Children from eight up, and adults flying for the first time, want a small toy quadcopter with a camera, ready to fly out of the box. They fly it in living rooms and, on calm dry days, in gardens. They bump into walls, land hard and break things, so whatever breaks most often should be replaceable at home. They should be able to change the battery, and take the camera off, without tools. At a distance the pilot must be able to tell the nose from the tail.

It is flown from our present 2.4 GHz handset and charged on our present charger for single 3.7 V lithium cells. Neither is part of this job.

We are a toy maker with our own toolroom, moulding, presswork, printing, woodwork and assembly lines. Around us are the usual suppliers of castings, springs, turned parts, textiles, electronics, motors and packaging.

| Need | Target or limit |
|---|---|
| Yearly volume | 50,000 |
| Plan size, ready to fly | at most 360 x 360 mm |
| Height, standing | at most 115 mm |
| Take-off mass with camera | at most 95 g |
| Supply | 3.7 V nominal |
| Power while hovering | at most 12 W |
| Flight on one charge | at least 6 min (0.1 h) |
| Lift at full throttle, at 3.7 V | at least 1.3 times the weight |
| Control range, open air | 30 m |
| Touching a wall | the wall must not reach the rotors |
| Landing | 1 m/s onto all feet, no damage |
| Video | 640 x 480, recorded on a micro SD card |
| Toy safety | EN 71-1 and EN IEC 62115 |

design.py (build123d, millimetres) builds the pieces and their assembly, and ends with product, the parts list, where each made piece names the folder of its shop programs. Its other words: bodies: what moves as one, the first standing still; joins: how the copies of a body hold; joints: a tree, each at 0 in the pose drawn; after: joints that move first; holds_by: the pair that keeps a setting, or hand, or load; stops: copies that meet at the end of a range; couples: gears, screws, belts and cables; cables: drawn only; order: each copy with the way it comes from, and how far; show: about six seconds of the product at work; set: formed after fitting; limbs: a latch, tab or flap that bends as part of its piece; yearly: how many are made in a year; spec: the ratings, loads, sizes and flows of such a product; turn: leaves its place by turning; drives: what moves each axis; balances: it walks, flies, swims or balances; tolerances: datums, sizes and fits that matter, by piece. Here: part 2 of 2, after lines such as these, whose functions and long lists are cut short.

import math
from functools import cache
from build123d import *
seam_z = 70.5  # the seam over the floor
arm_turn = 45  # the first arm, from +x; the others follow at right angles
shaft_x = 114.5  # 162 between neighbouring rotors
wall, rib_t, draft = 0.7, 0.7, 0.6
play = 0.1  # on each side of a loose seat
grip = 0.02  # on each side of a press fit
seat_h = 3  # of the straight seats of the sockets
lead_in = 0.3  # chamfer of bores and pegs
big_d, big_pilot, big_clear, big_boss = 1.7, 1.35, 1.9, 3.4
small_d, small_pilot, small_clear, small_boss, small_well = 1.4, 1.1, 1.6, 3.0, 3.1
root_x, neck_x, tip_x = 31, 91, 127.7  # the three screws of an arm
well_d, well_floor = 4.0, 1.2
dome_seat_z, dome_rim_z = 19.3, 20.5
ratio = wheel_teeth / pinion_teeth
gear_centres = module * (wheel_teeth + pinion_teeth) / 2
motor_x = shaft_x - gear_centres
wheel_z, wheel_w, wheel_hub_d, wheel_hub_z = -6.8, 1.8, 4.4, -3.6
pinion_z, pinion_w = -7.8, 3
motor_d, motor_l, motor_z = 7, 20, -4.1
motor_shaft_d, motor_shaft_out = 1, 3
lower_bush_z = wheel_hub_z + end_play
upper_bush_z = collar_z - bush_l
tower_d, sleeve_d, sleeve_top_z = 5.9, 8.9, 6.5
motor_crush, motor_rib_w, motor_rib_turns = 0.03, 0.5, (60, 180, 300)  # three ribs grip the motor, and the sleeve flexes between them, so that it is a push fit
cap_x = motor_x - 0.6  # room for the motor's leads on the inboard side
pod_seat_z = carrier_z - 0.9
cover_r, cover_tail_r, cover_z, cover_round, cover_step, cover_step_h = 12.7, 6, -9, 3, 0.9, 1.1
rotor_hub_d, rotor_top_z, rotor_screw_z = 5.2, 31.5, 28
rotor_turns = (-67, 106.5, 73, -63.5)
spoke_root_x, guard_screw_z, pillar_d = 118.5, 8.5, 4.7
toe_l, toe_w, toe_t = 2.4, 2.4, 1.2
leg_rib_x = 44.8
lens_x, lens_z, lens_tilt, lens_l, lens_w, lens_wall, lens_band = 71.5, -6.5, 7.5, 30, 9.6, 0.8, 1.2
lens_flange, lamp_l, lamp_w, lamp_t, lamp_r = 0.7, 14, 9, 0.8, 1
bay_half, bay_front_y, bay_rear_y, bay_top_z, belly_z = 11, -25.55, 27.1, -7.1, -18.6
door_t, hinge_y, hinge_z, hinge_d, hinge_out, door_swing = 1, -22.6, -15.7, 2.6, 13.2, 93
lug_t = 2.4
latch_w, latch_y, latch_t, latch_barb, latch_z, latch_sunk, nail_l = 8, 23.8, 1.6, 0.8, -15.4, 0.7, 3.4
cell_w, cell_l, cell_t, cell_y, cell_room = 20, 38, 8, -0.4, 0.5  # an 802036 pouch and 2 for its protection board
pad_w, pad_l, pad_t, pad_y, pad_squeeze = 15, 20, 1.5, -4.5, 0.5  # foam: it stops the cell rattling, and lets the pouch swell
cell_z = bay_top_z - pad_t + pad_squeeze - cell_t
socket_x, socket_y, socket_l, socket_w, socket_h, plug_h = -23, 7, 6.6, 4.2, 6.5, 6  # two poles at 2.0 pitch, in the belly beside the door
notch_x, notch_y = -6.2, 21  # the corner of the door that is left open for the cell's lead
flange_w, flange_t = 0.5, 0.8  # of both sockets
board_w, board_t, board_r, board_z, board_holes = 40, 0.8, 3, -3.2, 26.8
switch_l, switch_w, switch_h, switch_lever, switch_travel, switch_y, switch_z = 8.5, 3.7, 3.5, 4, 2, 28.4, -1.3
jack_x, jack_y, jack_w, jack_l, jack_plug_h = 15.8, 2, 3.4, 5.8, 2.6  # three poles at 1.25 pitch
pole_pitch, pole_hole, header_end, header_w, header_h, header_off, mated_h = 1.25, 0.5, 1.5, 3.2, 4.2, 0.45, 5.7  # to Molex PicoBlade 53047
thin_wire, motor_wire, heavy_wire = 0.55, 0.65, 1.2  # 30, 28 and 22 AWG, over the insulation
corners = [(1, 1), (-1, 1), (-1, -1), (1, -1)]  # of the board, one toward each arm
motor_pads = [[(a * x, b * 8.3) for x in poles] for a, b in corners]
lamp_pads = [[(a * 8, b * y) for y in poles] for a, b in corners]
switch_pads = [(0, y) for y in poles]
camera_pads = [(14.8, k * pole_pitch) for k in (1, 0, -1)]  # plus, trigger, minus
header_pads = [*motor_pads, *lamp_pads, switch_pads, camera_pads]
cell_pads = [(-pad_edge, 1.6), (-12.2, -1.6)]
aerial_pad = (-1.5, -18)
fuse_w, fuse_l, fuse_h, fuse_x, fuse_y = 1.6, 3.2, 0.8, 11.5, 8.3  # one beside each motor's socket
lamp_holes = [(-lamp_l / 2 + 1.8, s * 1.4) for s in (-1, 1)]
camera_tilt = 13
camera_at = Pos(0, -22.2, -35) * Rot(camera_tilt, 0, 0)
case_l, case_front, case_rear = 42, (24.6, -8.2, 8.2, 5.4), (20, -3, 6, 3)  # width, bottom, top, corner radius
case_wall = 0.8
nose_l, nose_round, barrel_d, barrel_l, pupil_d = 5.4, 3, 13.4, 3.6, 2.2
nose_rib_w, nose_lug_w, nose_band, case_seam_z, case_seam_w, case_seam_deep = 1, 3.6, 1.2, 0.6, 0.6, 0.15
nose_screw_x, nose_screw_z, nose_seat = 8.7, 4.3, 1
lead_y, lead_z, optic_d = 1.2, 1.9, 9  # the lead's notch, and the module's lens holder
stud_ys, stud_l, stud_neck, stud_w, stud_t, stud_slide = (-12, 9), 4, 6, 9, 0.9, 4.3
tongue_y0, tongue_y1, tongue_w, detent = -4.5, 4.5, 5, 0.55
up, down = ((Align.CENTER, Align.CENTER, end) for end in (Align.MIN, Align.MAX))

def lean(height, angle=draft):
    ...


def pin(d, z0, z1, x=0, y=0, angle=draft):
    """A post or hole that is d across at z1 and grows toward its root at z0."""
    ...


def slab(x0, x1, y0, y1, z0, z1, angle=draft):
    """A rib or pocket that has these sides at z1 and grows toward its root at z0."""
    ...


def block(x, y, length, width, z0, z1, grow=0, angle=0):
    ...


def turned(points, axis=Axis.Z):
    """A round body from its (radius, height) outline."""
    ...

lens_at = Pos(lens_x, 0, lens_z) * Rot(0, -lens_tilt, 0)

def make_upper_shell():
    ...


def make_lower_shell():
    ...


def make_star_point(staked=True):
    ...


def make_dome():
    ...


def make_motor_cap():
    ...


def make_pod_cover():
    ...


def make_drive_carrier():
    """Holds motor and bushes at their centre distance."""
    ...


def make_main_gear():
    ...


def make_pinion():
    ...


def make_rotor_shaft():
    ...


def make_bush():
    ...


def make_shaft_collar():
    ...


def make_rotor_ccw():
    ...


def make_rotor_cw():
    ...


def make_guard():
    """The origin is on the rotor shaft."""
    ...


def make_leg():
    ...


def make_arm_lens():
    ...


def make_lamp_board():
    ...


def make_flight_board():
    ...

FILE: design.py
def make_battery_door():
    """Hinged at the front, latched at the rear, with the keyholes that the camera slides into.."""
    half, top_z, curl = bay_half - 0.1, belly_z + door_t, hinge_z - belly_z
    with BuildPart() as door:
        with BuildSketch(Plane.YZ):
            with Locations((hinge_y, hinge_z)):
                Circle(curl)
                Circle(curl - door_t, mode=Mode.SUBTRACT)
                Rectangle(curl, curl, align=Align.MAX, mode=Mode.INTERSECT)
            with Locations((hinge_y, belly_z)):
                Rectangle(bay_rear_y - 0.2 - hinge_y, door_t, align=Align.MIN)
        extrude(amount=half, both=True)
        for s in (-1, 1):
            add(slab(s * (half - lug_t), s * half, hinge_y - 1.9, hinge_y + 2.6, belly_z + 0.9, hinge_z, 0))
            with Locations((s * (half - lug_t + hinge_out) / 2, hinge_y, hinge_z)):
                Cylinder(hinge_d / 2, hinge_out - half + lug_t, rotation=(0, 90, 0))
            add([slab(s * x0, s * x1, hinge_y - 1.9, latch_y - 6, top_z, cell_z, 0) for x0, x1 in ((5, 6), (half - 1.4, half))])  # ribs that carry the cell and stiffen the hinge
        with BuildSketch(Plane.XY.offset(belly_z)):
            for y in stud_ys:  # each keyhole narrows until it pinches the stud's neck
                w, neck, y0 = stud_w / 2 + 2 * play, stud_neck / 2 - grip, y - stud_slide - 2 * play
                side = [(w, y0), (w, y - play), (neck + lead_in, y - play), (neck, y + 1.5), (neck, y + stud_l - play)]
                Polygon(*side, *[(-u, v) for u, v in side[::-1]], align=None)
            with Locations(*[(s * (tongue_w + 1) / 2, tongue_y0) for s in (-1, 1)]):  # slits free the tongue
                Rectangle(1, tongue_y1 - tongue_y0 + 1, align=(Align.CENTER, Align.MIN))
        extrude(amount=door_t, mode=Mode.SUBTRACT)
        with BuildSketch(Plane.YZ):  # its detent holds the camera home; a pull of about 8 N overcomes it
            Polygon((tongue_y1 - 2, belly_z), (tongue_y1 - 0.9, belly_z - detent), (tongue_y1 - 0.4, belly_z - detent), (tongue_y1, belly_z), align=None)
        extrude(amount=tongue_w / 2, both=True)
        x, y = latch_w / 2 + 0.6, latch_y - 0.2
        add(slab(-x - 0.9, x + 0.9, y - nail_l - 0.8, y, top_z, latch_z + door_t))  # step for the latch, with room for a fingernail
        add(slab(-x, x, y - nail_l, bay_rear_y, belly_z, latch_z), mode=Mode.SUBTRACT)
        add([slab(-bay_half, notch_x, notch_y, bay_rear_y, belly_z, top_z, 0), slab(-bay_half, 0, y, bay_rear_y, belly_z, top_z, 0)], mode=Mode.SUBTRACT)  # lets the cell's lead out
    return door.part


def case_section(y, grow=0.0):
    """The camera across its axis; top and bottom are slightly roofed, as the draft."""
    w, z0, z1, r = (a + (b - a) * y / case_l for a, b in zip(case_front, case_rear))
    half, z0, z1, roof = w / 2 + grow, z0 - grow, z1 + grow, lean(w / 2, 1.5)
    with BuildSketch(Plane.XZ.offset(-y)) as section:
        Polygon((0, z0), (half, z0 + roof), (half, z1 - roof), (0, z1), (-half, z1 - roof), (-half, z0 + roof), align=None)
        fillet([v for v in section.vertices() if abs(v.X) > 1], r + grow)
    return section.sketch.face()


def case_tail(grow):
    with BuildPart() as tail:
        with BuildSketch() as plan:
            y = case_l + grow
            Polygon((-15, -3), (15, -3), (15, y - 6), (7, y - 0.4), (0, y), (-7, y - 0.4), (-15, y - 6), align=None)
        extrude(amount=12, both=True)
    return tail.part


def along_lens(shape):
    """Lays a body that was built along z along the camera's axis: its z becomes y."""
    return shape.rotate(Axis.X, -90)


def case_room():
    """The inside of the camera case with its card slot, as the mould's slide forms it."""
    with BuildPart() as room:
        loft([case_section(-1, -case_wall), case_section(case_l, -case_wall)], ruled=True)
        add(case_tail(-case_wall), mode=Mode.INTERSECT)
        for s in (-1, 1):
            corner = slab(s * (nose_screw_x - 1.4), s * 13, -s * 9, s * (1.4 - nose_screw_z), case_l, -2)
            add(along_lens(corner - pin(small_pilot - 0.15, -2, 8, s * nose_screw_x, -s * nose_screw_z)), mode=Mode.SUBTRACT)
        add(along_lens(slab(-6.3, 6.3, -1.7, 0.1, case_l - 2, case_l + 0.5, 0)))  # for a micro SD card, 11 wide
    return room.part


def make_camera_case():
    roof = Plane(camera_at * Pos(0, 0, case_front[2] - 0.5) * Rot(math.degrees(math.atan2(case_rear[2] - case_front[2], case_l)), 0, 0))
    pinch = grip + lean(stud_neck / 2, 0.55)
    (front, rear), seat_z, head_z = stud_ys, belly_z + pinch, belly_z + door_t - pinch
    with BuildPart() as rail:  # two studs, whose heads and seats pinch the door, on posts joined by a web
        with BuildSketch(Plane.YZ):
            for y, seat_y in ((front, front), (rear, tongue_y1)):
                end = y + stud_l
                Polygon((y, head_z), (end - 1.2, head_z), (end, head_z + lead_in), (end, head_z + stud_t), (y, head_z + stud_t), align=None)
                Polygon((seat_y, seat_z), (seat_y, seat_z - stud_t), (y + 1, seat_z - stud_t), (y + 1, -30), (y + 2, -30), (y + 2, seat_z - stud_t), (end, seat_z - stud_t), (end, seat_z), align=None)
        extrude(amount=stud_w / 2, both=True, taper=0.55)
        add([slab(-stud_neck / 2, stud_neck / 2, y + play, y + stud_l - play, seat_z - 0.1, head_z + lead_in + 0.1, 0) for y in stud_ys])
        add(slab(-0.5, 0.5, front + play, rear + stud_l - play, -30, seat_z - stud_t + 0.1, 0))
        split(bisect_by=roof)
    with BuildPart() as seams:  # along both sides
        with BuildSketch(Plane.XY.offset(case_seam_z)):
            for s in (-1, 1):
                Polygon(*[(s * x, y) for x, y in ((case_front[0] / 2 - case_seam_deep, 0), (15, 0), (15, case_l), (case_rear[0] / 2 - case_seam_deep, case_l))][::s], align=None)
        extrude(amount=case_seam_w / 2, both=True)
    with BuildPart() as case:
        loft([case_section(0), case_section(case_l + 0.5)], ruled=True)
        add(case_tail(0), mode=Mode.INTERSECT)
        add(camera_at.inverse() * rail.part)
        add([case_room(), seams.part], mode=Mode.SUBTRACT)
        add(block(case_front[0] / 2, lead_y - 0.5, 3, 2 * lead_y + 1, lead_z - 0.4, lead_z + 0.4), mode=Mode.SUBTRACT)  # notch for the lead, shut by the nose
    return case.part


nose_screws = [(s * nose_screw_x, s * nose_screw_z) for s in (-1, 1)]  # on a diagonal


def nose_bowl(inset):
    w, z0, z1, r = case_front
    with BuildPart() as bowl:
        with BuildSketch():
            RectangleRounded(w + 0.4 - 2 * inset, z1 - z0 + 0.4 - 2 * inset, r - inset)
        extrude(amount=nose_l - inset, taper=4)
        fillet(bowl.edges().group_by(Axis.Z)[-1], nose_round - inset)
    return bowl.part


def nose_room():
    with BuildPart() as room:
        add(nose_bowl(wall))
        add(pin(optic_d + 2 * play, 2, nose_l + barrel_l - 1.4, angle=3))
        add([pin(small_well + 2 * wall, nose_l, 0, x, y) for x, y in nose_screws], mode=Mode.SUBTRACT)
    return room.part


def make_camera_nose():
    """Built along z, from the case's rim at z = 0 toward the lens."""
    r, front = barrel_d / 2, nose_l + barrel_l
    with BuildPart() as nose:
        add(nose_bowl(0))
        add(turned([(0, 2), (r + 0.2, 2), (r, front - 1.4), (r - 0.7, front - 0.6), (3.6, front - 0.6), (3.4, front), (2.6, front), (pupil_d / 2, front - 0.6), (0, front - 0.6)]))
        add([block(0, 0, 30, nose_rib_w, 0, nose_l + 1, 0, 2) & nose_bowl(-0.3), block(0, 0, barrel_d + 2.4, nose_lug_w, 2, nose_l + 1.2, 0, 4)])  # rib and lugs beside the barrel
        with BuildSketch():  # band round the rim
            RectangleRounded(case_front[0] + 0.8, case_front[2] - case_front[1] + 0.8, case_front[3] + 0.2)
        extrude(amount=nose_band, taper=2)
        add(nose_room(), mode=Mode.SUBTRACT)
        add(pin(pupil_d, nose_l, front, angle=0), mode=Mode.SUBTRACT)
        add([pin(small_well, nose_l + 1, nose_seat, x, y) for x, y in nose_screws], mode=Mode.SUBTRACT)
        add([pin(small_clear, nose_seat, 0, x, y, 0) for x, y in nose_screws], mode=Mode.SUBTRACT)
    return nose.part


def make_camera_module():
    """Bought: lens, sensor, recorder chip and card holder on one board.."""
    with BuildPart() as unit:
        add(slab(-8.8, 8.8, 0, case_l - 2.7, -0.8, 0, 0))
        add(slab(-4, 4, -3, 2, -4, 4, 0))
        add(along_lens(pin(optic_d, -3, -nose_l - barrel_l + 1.5, angle=0)))
        add(slab(-4, 4, 10, 18, 0, 1, 0))
        add(slab(-6.2, 6.2, case_l - 14, case_l - 0.4, 0, 1.6, 0))
        add(slab(-5.6, 5.6, case_l - 13, case_l, 0.3, 1.3, 0), mode=Mode.SUBTRACT)
    return unit.part


def make_motor_can():
    with BuildPart() as can:  # the front face lies on z = 0, the shaft points down
        Cylinder(motor_d / 2, motor_l, align=up)
        fillet(can.edges().group_by(Axis.Z)[0], 0.4)
        with Locations((0, 0, -0.2)):
            Cylinder(1.25, 0.6)
        with Locations((0, 0, motor_l)):
            Cylinder(motor_d / 2 - 0.5, 0.8, mode=Mode.SUBTRACT)
        with Locations((0, 0, -1)):
            Cylinder(motor_shaft_d / 2 + 0.03, motor_l - 1, align=up, mode=Mode.SUBTRACT)
    return can.part


def make_motor_shaft():
    with BuildPart() as shaft:
        with Locations((0, 0, -motor_shaft_out)):
            Cylinder(motor_shaft_d / 2, motor_shaft_out + motor_l - 3, align=up)
        chamfer(shaft.edges().group_by(Axis.Z)[0], 0.1)
    return shaft.part


def make_cell():
    with BuildPart() as cell:
        Box(cell_w, cell_l, cell_t, align=up)
        fillet(cell.edges().filter_by(Axis.Y), 1.5)
    return cell.part


def make_cell_pad():
    with BuildPart() as pad:
        Box(pad_w, pad_l, pad_t, align=up)
    return pad.part


def panel_socket(length, width, mouth_z, floor_z):
    """Bought. It is held between its flange, under z = 0, and two sprung ears."""
    x, root, tip = length / 2, socket_h - 0.5, seat_h + 0.15
    with BuildPart() as socket:
        Box(length, width, socket_h, align=up)
        Box(length + 2 * flange_w, width + 2 * flange_w, flange_t, align=down)
        add([slab(s * (x - 0.5), s * x, -0.9, 0.9, tip - 0.25, root, 0) for s in (-1, 1)], mode=Mode.SUBTRACT)
        with BuildSketch(Plane.XZ):
            for s in (-1, 1):
                Polygon(*[(s * u, z) for u, z in ((x + 0.15, tip), (x + 0.5, tip), (x, root), (x - 0.35, root))][::s], align=None)
        extrude(amount=0.8, both=True)
        add(plug_nose(length - 0.2, width, mouth_z, floor_z, 0), mode=Mode.SUBTRACT)
    return socket.part


def plug_nose(length, width, z0, z1, grow):
    """What enters a housing of this length and width, with the rib that keys it."""
    return block(0, 0, length, width, z0, z1, grow - 0.6) + block(0, width / 2 - 0.6, 0.8, 0.6, z0, z1, grow)


def plug(length, width, mouth_z, nose_l, grip_l):
    """Bought. Its nose runs from mouth_z by nose_l, and its grip the other way."""
    way = math.copysign(1, nose_l)
    with BuildPart() as body:
        add(plug_nose(length, width, mouth_z, mouth_z + nose_l, grip / 2))
        add(block(0, 0, length, width, mouth_z, mouth_z - way * grip_l))
    return body.part


def make_battery_socket():
    """Goes in from inside, on the end of the flight board's lead."""
    return panel_socket(socket_l, socket_w, socket_h, socket_h - 4)


def make_battery_plug():
    return plug(socket_l - 0.2, socket_w, socket_h, -3.8, plug_h)


def make_camera_socket():
    """Goes in from outside, after the plug of its own lead."""
    return panel_socket(jack_l, jack_w, -flange_t, 2.6)


def make_camera_plug():
    return plug(jack_l - 0.2, jack_w, -flange_t, 3.2, jack_plug_h)


def header_l(poles):
    return (poles - 1) * pole_pitch + 2 * header_end


def make_header(poles):
    """Bought. The origin is between its pins, on the board."""
    with BuildPart() as header:
        add(block(0, header_off, header_l(poles), header_w, 0, header_h))
        add(Pos(0, header_off) * plug_nose(header_l(poles), header_w, header_h, 1, 0), mode=Mode.SUBTRACT)
        with GridLocations(pole_pitch, 0, poles, 1):
            Cylinder(0.2, 2.3, align=down)
    return header.part


def make_lead_plug(poles):
    with BuildPart() as body:
        add(Pos(0, header_off) * plug(header_l(poles), header_w, header_h, 1.2 - header_h, mated_h - header_h))
    return body.part


def make_fuse():
    """Bought. It is soldered flat on the flight board."""
    with BuildPart() as fuse:
        Box(fuse_w, fuse_l, fuse_h, align=up)
    return fuse.part


def header_at(pads):
    """A header's place on the flight board, its x running from the first pad to the last."""
    first, last = Vector(pads[0]), Vector(pads[-1])
    return Location(Plane((first + last) / 2 + Vector(0, 0, board_z + board_t), x_dir=last - first, z_dir=(0, 0, 1)))


def make_switch_body():
    with BuildPart() as body:
        Box(switch_l, switch_w, switch_h, align=up)
        with Locations((0, 0, switch_h)):
            Box(2.2 + switch_travel, 1.7, 2, mode=Mode.SUBTRACT)
        with GridLocations(2.5, 0, 3, 1):
            Box(0.6, 0.4, 3.2, align=down)
    return body.part


def make_switch_lever():
    with BuildPart() as lever:
        with Locations((-switch_travel / 2, 0, switch_h - 0.95)):
            Box(2, 1.5, switch_lever + 0.95, align=up)
    return lever.part


def make_screw(d, length):
    """Pan-head tapping screw with a cross recess."""
    head_r, head_h = 0.95 * d, 0.83 * d
    with BuildPart() as screw:
        with BuildSketch(Plane.XZ):
            Polygon((0, -length), (0.15, -length), (d / 2, 0.8 * d - length), (d / 2, 0), (head_r, 0), (head_r, 0.58 * head_h), (0.68 * head_r, head_h), (0, head_h), align=None)
        revolve(axis=Axis.Z)
        with Locations((0, 0, head_h)):
            for turn in (0, 90):
                Box(d, 0.25 * d, head_h, rotation=(0, 0, turn), mode=Mode.SUBTRACT)
    return screw.part


if __name__ == "__main__":
    body = Pos(0, 0, seam_z)
    arms = [body * Rot(0, 0, arm_turn + 90 * k) for k in range(4)]
    shafts = [arm * Pos(shaft_x, 0) for arm in arms]
    spun = [shaft * Rot(0, 0, turn) for shaft, turn in zip(shafts, rotor_turns)]
    motors = [arm * Pos(motor_x, 0) for arm in arms]
    lamps = [arm * lens_at * Pos(0, 0, lens_wall + lamp_t) * Rot(180, 0, 0) for arm in arms]
    camera = body * camera_at
    nose_at = camera * Rot(90, 0, 0)
    switch_at = body * Pos(0, switch_y, switch_z) * Rot(-90, 0, 0)
    socket_at = body * Pos(socket_x, socket_y, belly_z + seat_h) * Rot(0, 0, 90) * Rot(180, 0, 0)
    headers = [body * header_at(pads) for pads in header_pads]
    jack_at = body * Pos(jack_x, jack_y, belly_z) * Rot(0, 0, 90)
    flip = Rot(180, 0, 0)

    star_point, motor_cap, pod_cover, carrier = make_star_point(), make_motor_cap(), make_pod_cover(), make_drive_carrier()
    main_gear, pinion, rotor_shaft, bush, shaft_collar = make_main_gear(), make_pinion(), make_rotor_shaft(), make_bush(), make_shaft_collar()
    rotor_ccw, rotor_cw, guard, leg, arm_lens, lamp_board = make_rotor_ccw(), make_rotor_cw(), make_guard(), make_leg(), make_arm_lens(), make_lamp_board()
    motor_can, motor_shaft, header, lead_plug, fuse = make_motor_can(), make_motor_shaft(), make_header(2), make_lead_plug(2), make_fuse()
    root_screw, neck_screw, guard_screw, short_screw = make_screw(big_d, 6), make_screw(big_d, 10), make_screw(small_d, 12), make_screw(small_d, 5)

    assembly = Compound(children=[
        body * make_lower_shell(),  # Lower shell-1
        body * make_upper_shell(),  # Upper shell-1
        *[arm * star_point for arm in arms],  # Star point
        body * Pos(0, 0, dome_seat_z) * make_dome(),  # Dome-1
        *[arm * Pos(cap_x, 0) * motor_cap for arm in arms],  # Motor cap
        *[shaft * pod_cover for shaft in shafts],  # Pod cover
        *[shaft * carrier for shaft in shafts],  # Drive carrier
        *[shaft * Pos(0, 0, z) * bush for shaft in shafts for z in (lower_bush_z, upper_bush_z)],  # Bush
        *[motor * Pos(0, 0, motor_z) * motor_can for motor in motors],  # Motor can
        *[motor * Pos(0, 0, motor_z) * motor_shaft for motor in motors],  # Motor shaft
        *[motor * Pos(0, 0, pinion_z) * pinion for motor in motors],  # Pinion
        *[shaft * Pos(0, 0, wheel_z) * main_gear for shaft in shafts],  # Main gear
        *[shaft * rotor_shaft for shaft in shafts],  # Rotor shaft
        *[place * shaft_collar for place in spun],  # Shaft collar
        *[place * rotor_ccw for place in spun[0::2]],  # Rotor CCW
        *[place * rotor_cw for place in spun[1::2]],  # Rotor CW
        *[shaft * guard for shaft in shafts],  # Guard
        *[arm * leg for arm in arms],  # Leg
        *[arm * lens_at * arm_lens for arm in arms[:2]],  # Rear lens
        *[arm * lens_at * arm_lens for arm in arms[2:]],  # Front lens
        *[place * lamp_board for place in lamps[:2]],  # Green lamp board
        *[place * lamp_board for place in lamps[2:]],  # Red lamp board
        body * Pos(0, 0, board_z) * make_flight_board(),  # Flight board-1
        *[place * header for place in headers[:-1]],  # Header
        *[place * lead_plug for place in headers[:-1]],  # Lead plug
        headers[-1] * make_header(3),  # Camera header-1
        headers[-1] * make_lead_plug(3),  # Camera lead plug-1
        *[body * Pos(a * fuse_x, b * fuse_y, board_z + board_t) * fuse for a, b in corners],  # Fuse
        switch_at * make_switch_body(),  # Switch body-1
        switch_at * make_switch_lever(),  # Switch lever-1
        body * make_battery_door(),  # Battery door-1
        body * Pos(0, cell_y, cell_z) * make_cell(),  # Cell-1
        body * Pos(0, pad_y, cell_z + cell_t) * make_cell_pad(),  # Cell pad-1
        socket_at * make_battery_socket(),  # Battery socket-1
        socket_at * make_battery_plug(),  # Battery plug-1
        jack_at * make_camera_socket(),  # Camera socket-1
        jack_at * make_camera_plug(),  # Camera plug-1
        camera * make_camera_case(),  # Camera case-1
        nose_at * make_camera_nose(),  # Camera nose-1
        camera * make_camera_module(),  # Camera module-1
        *[arm * Pos(root_x, 0, -well_floor) * flip * root_screw for arm in arms],  # Root screw
        *[arm * Pos(neck_x, 0, pod_seat_z - cover_step_h) * flip * neck_screw for arm in arms],  # Neck screw
        *[arm * Pos(tip_x, 0, guard_screw_z) * guard_screw for arm in arms],  # Guard screw
        *[place * Pos(0, 0, rotor_screw_z) * short_screw for place in spun],  # Rotor screw
        *[body * Pos(a * board_holes / 2, b * board_holes / 2, board_z + board_t) * short_screw for a in (-1, 1) for b in (-1, 1)],  # Board screw
        *[nose_at * Pos(x, y, nose_seat) * short_screw for x, y in nose_screws],  # Camera screw
    ])

names = ["rear left", "rear right", "front right", "front left"]
rotors = ["Rotor CCW-1", "Rotor CW-1", "Rotor CCW-2", "Rotor CW-2"]
lamp_boards = ["Green lamp board-1", "Green lamp board-2", "Red lamp board-1", "Red lamp board-2"]
lenses = ["Rear lens-1", "Rear lens-2", "Front lens-1", "Front lens-2"]
board_sockets = [*(f"Header-{n}" for n in range(1, len(header_pads))), "Camera header-1"]
board_plugs = [*(f"Lead plug-{n}" for n in range(1, len(header_pads))), "Camera lead plug-1"]
four = lambda piece: [f"{piece}-{n}" for n in (1, 2, 3, 4)]
above, below = [0, 0, 1], [0, 0, -1]
board_top_z = board_z + board_t
lens_way = list(Vector(0, -1, 0).rotate(Axis.X, camera_tilt))


def world(point, k=None):
    """A point of the body, or of arm k, as it stands on the floor."""
    return list((Vector(point) if k is None else Vector(point).rotate(Axis.Z, arm_turn + 90 * k)) + Vector(0, 0, seam_z))


def lead(d, colour, points, first, last, bodies=None):
    """A wire through the points that leaves along first and arrives along last."""
    p = [Vector(point) for point in points]
    ways = [Vector(first), *((b - a).normalized() + (c - b).normalized() for a, b, c in zip(p, p[1:], p[2:])), Vector(last)]
    return {"d": d, "finish": f"{colour} pvc", "through": [[on, list(at), list(way.normalized())] for on, at, way in zip(bodies or ["frame"] * len(p), p, ways)]}


def drop(end, toward, r=3):
    """The last bend of a wire that comes level from one side and drops into a plug or pad of the flight board."""
    return [world(end + Vector(0, 0, r * math.sin(a)) + Vector(toward).normalized() * r * (1 - math.cos(a))) for a in (math.pi / 2, math.pi / 4, 0)]


def plug_poles(pads):
    """Where the wires enter the plug that stands over these pads."""
    return [(header_at(pads) * Pos((k - (len(pads) - 1) / 2) * pole_pitch, header_off, mated_h)).position for k in range(len(pads))]


def arm_leads(k):
    side, (a, b), leads = (-1, 1)[k % 2], corners[k], []
    for s, pole, colour in zip((1, -1), plug_poles(motor_pads[k]), (("white", "black"), ("red", "blue"))[k % 2]):
        y, top = s * side * 0.4, motor_z + motor_l
        points = [(motor_x, y, top - 0.4), (motor_x - 2, y, top + 1.5), (motor_x - 4.05, y, top - 0.4), (motor_x - 4.9, y, sleeve_top_z + 1), (motor_x - 6.2, y + side * 1.4, 3.6), (neck_x, y + side * 3.4, 2.6), (lens_x, y + side * 3.6, 2.5), (leg_rib_x, 2 * y + side * 5.2, 2), (root_x, 2 * y + side * 5.6, 4.5)]
        leads.append(lead(motor_wire, colour, [world(p, k) for p in points] + drop(pole, (a, 2 * b, 0)), above, below))
    for (x, y), pole, colour in zip(lamp_holes, plug_poles(lamp_pads[k]), ("red", "yellow")):
        start = (lens_at * Pos(x, -y, lens_wall + lamp_t)).position
        points = [start, start + Vector(-3, -side * 0.6, 3.4), (leg_rib_x, -side * 4.4 - y / 3, 1), (root_x, -side * 5.4 - y / 3, 4.5)]
        leads.append(lead(thin_wire, colour, [world(p, k) for p in points] + drop(pole, (3 * a, b, 0)), above, below))
    return leads


def body_leads():
    leads = []
    for s, pad, colour in zip((1, -1), cell_pads, ("red", "black")):
        # The cell's lead, 45 long, leaves by the corner of the door; its plug stands under the belly, where two fingers grip it
        x, y, z = notch_x - 1.7 + 0.7 * s, socket_y + s, belly_z + seat_h - socket_h - plug_h
        points = [(x, cell_y + cell_l / 2, -10.5), (x, notch_y + 2.4, -15.5), (x - 0.8, notch_y + 2.8, -23), (x - 6, notch_y - 2 + 0.7 * s, z - 2.6), (socket_x + 2.6, y + 3.2, z - 4.4), (socket_x, y, z)]
        leads.append(lead(heavy_wire, colour, [world(p) for p in points], (0, 1, 0), above))
        start, end = Vector(socket_x, y, belly_z + seat_h + flange_t), Vector(*pad, board_top_z)
        rise = Vector(socket_x - 0.6, y - 0.6, 1)
        leads.append(lead(heavy_wire, colour, [world(start), world(rise), world((rise + end) / 2 + Vector(0, 0, 7.5)), world(end + Vector(0, 0, 3)), world(end)], above, below))
    for x, pole in zip((0, 2.5), plug_poles(switch_pads)):
        leads.append(lead(thin_wire, "red", [world(p) for p in ((x, switch_y - 3.2, switch_z), (x, switch_y - 5.8, 2.2))] + drop(pole, (x / 6, 1, 0), 2.6), (0, -1, 0), below))
    for s, pole, colour in zip((1, 0, -1), plug_poles(camera_pads), ("red", "yellow", "black")):
        # The socket's own lead, 30 long, passes round the edge of the flight board and plugs in from above
        x, y = board_w / 2 + 2.5, jack_y + pole_pitch * s
        leads.append(lead(thin_wire, colour, [world(p) for p in ((jack_x, y, belly_z + socket_h), (jack_x + 3, y - 0.4, -8.5), (x, y - 1, -4), (x - 0.6, pole.Y, 3.3))] + drop(pole, (1, 0, 0)), above, below))
        # The camera's lead has a loop for the door's whole swing. A knot behind the notch takes its pull
        y = lead_y - 0.6 * s
        on_case = [(camera_at * Pos(p)).position for p in ((6, y, 0), (8.2, y, lead_z), (11, y, lead_z), (12.6, y, lead_z), (14.6 + 0.6 * s, 4.4, lead_z - 0.6))]
        loop = [(14 + 0.6 * s, -6, -30), (14 + 0.6 * s, 8, -27.2), (jack_x + 0.6 * s, 11.6, -29.4), (jack_x + 1.4 + 0.6 * s, 8, -31), (jack_x + 0.3 * s, jack_y + 1 + pole_pitch * s, -27), (jack_x, jack_y + pole_pitch * s, belly_z - flange_t - jack_plug_h)]
        leads.append(lead(thin_wire, colour, [world(p) for p in on_case + loop], above, above, ["door"] * len(on_case) + ["frame"] * len(loop)))
    leads.append(lead(thin_wire, "grey", [world((22.6, -30, 2)), world((7, -25.5, 1.2)), *drop(Vector(*aerial_pad, board_top_z), (1, -1, 0))], (-1, 0.3, 0), below))  # the aerial: a quarter wave, its end free
    return leads


def drive_steps(n):
    return {"group": f"drive {n}", "steps": [
        {"put": [f"Drive carrier-{n}"]},
        {"put": [f"Bush-{2 * n - 1}"], "from": below, "travel": 6},
        {"put": [f"Bush-{2 * n}"], "from": above, "travel": 6},
        {"put": [f"Motor can-{n}", f"Motor shaft-{n}"], "from": above, "travel": 18},
        {"put": [f"Pinion-{n}"], "from": below, "travel": 6},
        {"group": f"wheel {n}", "steps": [{"put": [f"Rotor shaft-{n}"]}, {"put": [f"Main gear-{n}"], "from": above, "travel": 25}]},
        {"put": [f"@wheel {n}"], "from": below, "travel": 26},
        {"put": [f"Shaft collar-{n}"], "from": above, "travel": 10},
    ]}


# The two motors with red (plus) and blue leads turn clockwise, seen on their shafts, and drive the clockwise rotors.
# The two with white (plus) and black leads turn the other way, and drive the anticlockwise ones. Both kinds stand under one name
motor_name = "coreless motor 7 x 20, knurled shaft 1 x 3, 3.7 V, 1.4 A, 48000 rpm"
switch_name = "slide switch SPDT, 8.5 x 3.7, 2 mm travel, lever 4, 0.5 A"
white, red = "#f2f2f0 plastic", "#d8261f plastic"
made = lambda folder, material, finish: {"folder": folder, "material": material, "finish": finish}

product = {
    "name": "Camera quadcopter",
    "yearly": 50000,
    "balances": True,
    "pieces": {
        "Lower shell": made("lower_shell", "PP", white),
        "Upper shell": made("upper_shell", "PP", white),
        "Star point": {**made("star_point", "PS", red), "set": True},
        "Dome": made("dome", "PS", red),
        "Motor cap": made("motor_cap", "PP", white),
        "Pod cover": made("pod_cover", "PP", white),
        "Drive carrier": made("drive_carrier", "PP-GF30", "black plastic"),  # stiff, and takes up no water, so that the motor stays tight
        "Pinion": made("pinion", "PA6", "white plastic"),
        "Main gear": made("main_gear", "acetal (POM)", "white plastic"),
        "Rotor shaft": made("rotor_shaft", "cold-heading steel C10C", "nickel"),
        "Shaft collar": made("shaft_collar", "PA6", "black plastic"),
        "Rotor CCW": made("rotor_ccw", "PP", white),
        "Rotor CW": made("rotor_cw", "PP", white),
        "Guard": made("guard", "PP", white),
        "Leg": made("leg", "PP", white),
        "Rear lens": made("arm_lens", "PS", "#dcefdc plastic"),  # lenses and dome are translucent
        "Front lens": made("arm_lens", "PS", "#e8542a plastic"),
        "Green lamp board": made("green_lamp_board", "FR4", "white plastic"),
        "Red lamp board": made("red_lamp_board", "FR4", "white plastic"),
        "Flight board": made("flight_board", "FR4", "red plastic"),
        "Battery door": made("battery_door", "acetal (POM)", white),
        "Camera case": made("camera_case", "PP", white),
        "Camera nose": made("camera_nose", "PP", white),
        "Motor can": {"bought": motor_name, "material": "steel, nickel plated", "finish": "nickel", "grams": 3.31},
        "Motor shaft": {"bought": motor_name, "material": "stainless steel", "finish": "steel", "grams": 0.18},
        "Bush": {"bought": "sintered bronze bush 2 x 4 x 2", "material": "sintered bronze SINT-A50, oil-soaked", "finish": "bronze", "grams": 0.12},
        "Switch body": {"bought": switch_name, "material": "zinc steel", "finish": "zinc steel", "grams": 0.24},
        "Switch lever": {"bought": switch_name, "material": "pom", "finish": "black plastic", "grams": 0.04},
        "Cell": {"bought": "lithium polymer pouch cell 802036, 3.7 V, 380 mAh, 25 C, 8 x 20 x 38 with protection board and thermistor", "material": "foil pouch, lithium polymer", "finish": "silver foil", "grams": 10.5},
        "Cell pad": {"bought": "self-adhesive foam pad 20 x 15 x 1.5", "material": "foam", "finish": "black foam", "grams": 0.03},
        "Battery socket": {"bought": "snap-in panel socket, 2 poles, 2.0 pitch, keyed, solid pins, 9 A", "material": "PA6", "finish": "white plastic", "grams": 0.28},
        "Battery plug": {"bought": "plug, 2 poles, 2.0 pitch, keyed, 9 A", "material": "PA6", "finish": "white plastic", "grams": 0.28},
        "Header": {"bought": "board socket, 2 poles, 1.25 pitch, upright, keyed, 2 A", "material": "PA6", "finish": "white plastic", "grams": 0.05},
        "Lead plug": {"bought": "plug, 2 poles, 1.25 pitch, keyed, 2 A", "material": "PA6", "finish": "white plastic", "grams": 0.04},
        "Fuse": {"bought": "resettable fuse, surface mount 3.2 x 1.6, low resistance 0.03 ohm, holds 1.75 A, trips at 3.5 A, 6 V", "material": "circuit board", "finish": "black plastic", "grams": 0.02},
        "Camera header": {"bought": "board socket, 3 poles, 1.25 pitch, upright, keyed, 1 A", "material": "PA6", "finish": "white plastic", "grams": 0.07},

        "Camera lead plug": {"bought": "plug, 3 poles, 1.25 pitch, keyed, 1 A", "material": "PA6", "finish": "white plastic", "grams": 0.05},
        "Camera socket": {"bought": "snap-in panel socket, 3 poles, 1.25 pitch, keyed, 1 A", "material": "PA6", "finish": "white plastic", "grams": 0.08},
        "Camera plug": {"bought": "plug, 3 poles, 1.25 pitch, keyed, 1 A", "material": "PA6", "finish": "white plastic", "grams": 0.08},
        "Camera module": {"bought": "CMOS camera module 640 x 480 with lens and micro SD recorder, 3.7 V 0.5 W", "material": "circuit board", "finish": "black plastic", "grams": 2.6},
        "Root screw": {"bought": "TAPPING 1.7x6"},
        "Neck screw": {"bought": "TAPPING 1.7x10"},
        "Guard screw": {"bought": "TAPPING 1.4x12"},
        "Rotor screw": {"bought": "TAPPING 1.4x5"},
        "Board screw": {"bought": "TAPPING 1.4x5"},
        "Camera screw": {"bought": "TAPPING 1.4x5"},
    },
    "bodies": {
        "frame": ["Lower shell-1", "Upper shell-1"],
        **{f"{name} rotor": [f"Main gear-{n}", f"Rotor shaft-{n}", f"Shaft collar-{n}", rotors[n - 1], f"Rotor screw-{n}"] for n, name in enumerate(names, 1)},
        **{f"{name} motor": [f"Motor shaft-{n}", f"Pinion-{n}"] for n, name in enumerate(names, 1)},
        "door": ["Battery door-1", "Camera case-1", "Camera nose-1", "Camera module-1", "Camera screw-1", "Camera screw-2"],
        "switch": ["Switch lever-1"],
    },
    "joins": [
        *(join for n in (1, 2, 3, 4) for join in (
            [f"Bush-{2 * n - 1}", f"Drive carrier-{n}", "press"],
            [f"Bush-{2 * n}", f"Drive carrier-{n}", "press"],
            [f"Motor can-{n}", f"Drive carrier-{n}", "press"],
            [f"Pinion-{n}", f"Motor shaft-{n}", "press"],
            [f"Main gear-{n}", f"Rotor shaft-{n}", "press"],
            [f"Shaft collar-{n}", f"Rotor shaft-{n}", "press"],
            [f"Star point-{n}", "Upper shell-1", "stake"],
            [f"Leg-{n}", "Lower shell-1", "snap"],
            [f"Pod cover-{n}", "Lower shell-1", "snap"],
            [lamp_boards[n - 1], lenses[n - 1], "glue"],  # hot-melt; a post of the upper shell backs it
        )),
        ["Cell pad-1", "Cell-1", "glue"],
        ["Dome-1", "Upper shell-1", "snap"],
        ["Battery socket-1", "Lower shell-1", "snap"],
        ["Battery plug-1", "Battery socket-1", "press"],  # all plugs hold by the friction of their contacts, and pull out by hand
        ["Camera socket-1", "Lower shell-1", "snap"],
        ["Camera plug-1", "Camera socket-1", "press"],
        *([socket, "Flight board-1", "solder"] for socket in board_sockets),
        *([fuse, "Flight board-1", "solder"] for fuse in four("Fuse")),
        *([*pair, "press"] for pair in zip(board_plugs, board_sockets)),
        ["Camera case-1", "Battery door-1", "snap"],
    ],
    "joints": [
        *({"name": f"{name} {part}", "type": "hinge", "on": "frame", "moves": f"{name} {part}", "at": world((x, 0, 0), k), "axis": above} for part, x in (("rotor", shaft_x), ("motor", motor_x)) for k, name in enumerate(names)),
        {"name": "door", "type": "hinge", "on": "frame", "moves": "door", "at": world((0, hinge_y, hinge_z)), "axis": [-1, 0, 0], "range": [0, door_swing], "after": {"latch": 8}, "holds_by": ["Battery door-1", "latch"]},
        {"name": "switch", "type": "slide", "on": "frame", "moves": "switch", "at": world((0, switch_y + switch_h, switch_z)), "axis": [1, 0, 0], "range": [0, switch_travel]},
    ],
    "stops": [{"joint": "door", "at": door_swing, "between": ["Battery door-1", "Lower shell-1"]}],
    "limbs": [{"name": "latch", "of": "Lower shell-1", "box": [[-latch_w / 2 - 0.5, latch_y - 1.5, belly_z - 1], [latch_w / 2 + 0.5, latch_y + latch_t + 0.6, bay_top_z - 0.2]], "at": world((0, latch_y + latch_t / 2, bay_top_z - 0.2)), "axis": [1, 0, 0], "range": [0, 8]}],
    "couples": [{"follows": f"{name} motor", "drive": f"{name} rotor", "ratio": -ratio, "between": [f"Pinion-{n}", f"Main gear-{n}"]} for n, name in enumerate(names, 1)],
    # 0.74 mN m an ampere at the motor, through 55 : 10 at 88%. Hovering takes 3.3 mN m at 4920 rpm.
    # Full throttle on 3.7 V gives 4.4 mN m at 5700 rpm and 1.3 A: 154 g of thrust in all, less 2% for the fuses. Stalled behind leads, transistor and shunt, 4.2 A give 15 mN m.
    "drives": [{"joint": f"{name} rotor", "by": [f"Motor can-{n}", f"Motor shaft-{n}"], "rated": 0.0044, "peak": 0.015, "speed": 34200} for n, name in enumerate(names, 1)],
    # Cell rail: 3.7 V from the cell, 3.65 A hovering, 5.9 A at full throttle and 8.7 A with one rotor blocked, through the 9 A plug and 22 AWG leads to J1.
    # Switched rail: 0.2 A behind the slide switch, which plugs into J2, for logic and camera; when it is off, pull-downs hold Q1 to Q5 shut.
    # Motors: 1.4 A each, 4.2 A at the peak, plugged into J3 to J6 by 28 AWG pairs, fed through the resettable fuses F1 to F4, switched low by Q1 to Q4 and measured by the shunts R11 to R14.
    # The controller holds their sum under 9 A by the duty, and stops all four when the pulses of one have stood over 3 A for 0.1 s, until the throttle is closed.
    # Lamps: 20 mA each, plugged into J7 to J10, switched by Q5. Camera: 0.14 A and its trigger on J11, through the socket in the belly. Aerial: on J12.
    # Logic rail: 3.0 V, 40 mA from U4, for the controller U1, the gyro and accelerometer U2 and the radio U3.
    "cables": [*(wire for k in range(4) for wire in arm_leads(k)), *body_leads()],
    "order": [
        {"put": ["Lower shell-1"]},
        {"put": lenses, "from": above, "travel": 20},
        {"put": lamp_boards, "from": above, "travel": 15},
        {"put": ["Switch body-1", "Switch lever-1"], "from": above, "travel": 10},
        {"put": ["Camera socket-1"], "from": below, "travel": 10},
        {"group": "cell", "steps": [{"put": ["Cell-1"]}, {"put": ["Cell pad-1"], "from": above, "travel": 5}]},
        {"put": ["@cell"], "from": below, "travel": 15},
        {"put": ["Battery door-1"], "turn": {"at": world((0, hinge_y, hinge_z)), "axis": [-1, 0, 0], "angle": 90}, "path": [[0, 0, 15], [0, detent + play, 0], [0, 0, 25], [0, -detent - play, 0], [0, 0, 30]]},
        # The board comes with its sockets, fuses, aerial and battery lead soldered on; no joint is soldered in the shell
        {"group": "board", "steps": [{"put": ["Flight board-1"]}, {"put": board_sockets + four("Fuse"), "from": above, "travel": 5}]},
        {"put": ["@board"], "from": above, "travel": 10},
        {"put": four("Board screw"), "from": above, "travel": 10},
        {"put": ["Battery socket-1"], "from": above, "travel": 10},
        *(step for n in (1, 2, 3, 4) for step in (drive_steps(n), {"put": [f"@drive {n}"], "from": above, "travel": 15})),
        {"put": board_plugs, "from": above, "travel": 8},
        {"put": four("Motor cap"), "from": above, "travel": 15},
        {"group": "top", "steps": [{"put": ["Upper shell-1"]}, {"put": four("Star point"), "from": above, "travel": 10}, {"put": ["Dome-1"], "from": above, "travel": 16}]},
        {"put": ["@top"], "from": above, "travel": 45},
        {"put": four("Root screw"), "from": below, "travel": 25},
        {"put": four("Pod cover"), "from": below, "travel": 10},
        {"put": four("Neck screw"), "from": below, "travel": 18},
        *({"put": [f"Guard-{k + 1}"], "path": [list(Vector(toe_l + 1, 0).rotate(Axis.Z, arm_turn + 90 * k)), [0, 0, 25]]} for k in range(4)),
        {"put": four("Guard screw"), "from": above, "travel": 18},
        {"put": rotors, "from": above, "travel": 15},
        {"put": four("Rotor screw"), "from": above, "travel": 12},
        {"put": four("Leg"), "from": below, "travel": 20},
        {"group": "camera", "steps": [
            {"put": ["Camera case-1"]},
            {"put": ["Camera module-1"], "from": lens_way, "travel": 45},
            {"put": ["Camera nose-1"], "from": lens_way, "travel": 12},
            {"put": ["Camera screw-1", "Camera screw-2"], "from": lens_way, "travel": 12},
        ]},
        {"put": ["@camera"], "path": [[0, -stud_slide, 0], [0, 0, -12]]},
        {"put": ["Camera plug-1", "Battery plug-1"], "from": below, "travel": 8},
    ],
    "show": [
        {"move": {"switch": switch_travel}, "seconds": 0.5},
        {"light": True, "seconds": 0.5},
        {"move": {f"{name} rotor": 720 * (-1) ** k for k, name in enumerate(names)}, "seconds": 2},
        {"move": {f"{name} rotor": 3600 * (-1) ** k for k, name in enumerate(names)}, "seconds": 3, "steady": True},
    ],
    "tolerances": {"Drive carrier": {"features": [{"at": [-gear_centres, 0, 0], "d": motor_d - 2 * motor_crush, "size": [-0.035, 0.05]}]}},  # the circle inside the ribs that grip the motor
    "spec": {"size": [323, 323, 100], "grams": 116, "volts": 3.7, "watts": 13.5, "run_hours": 0.1},
}
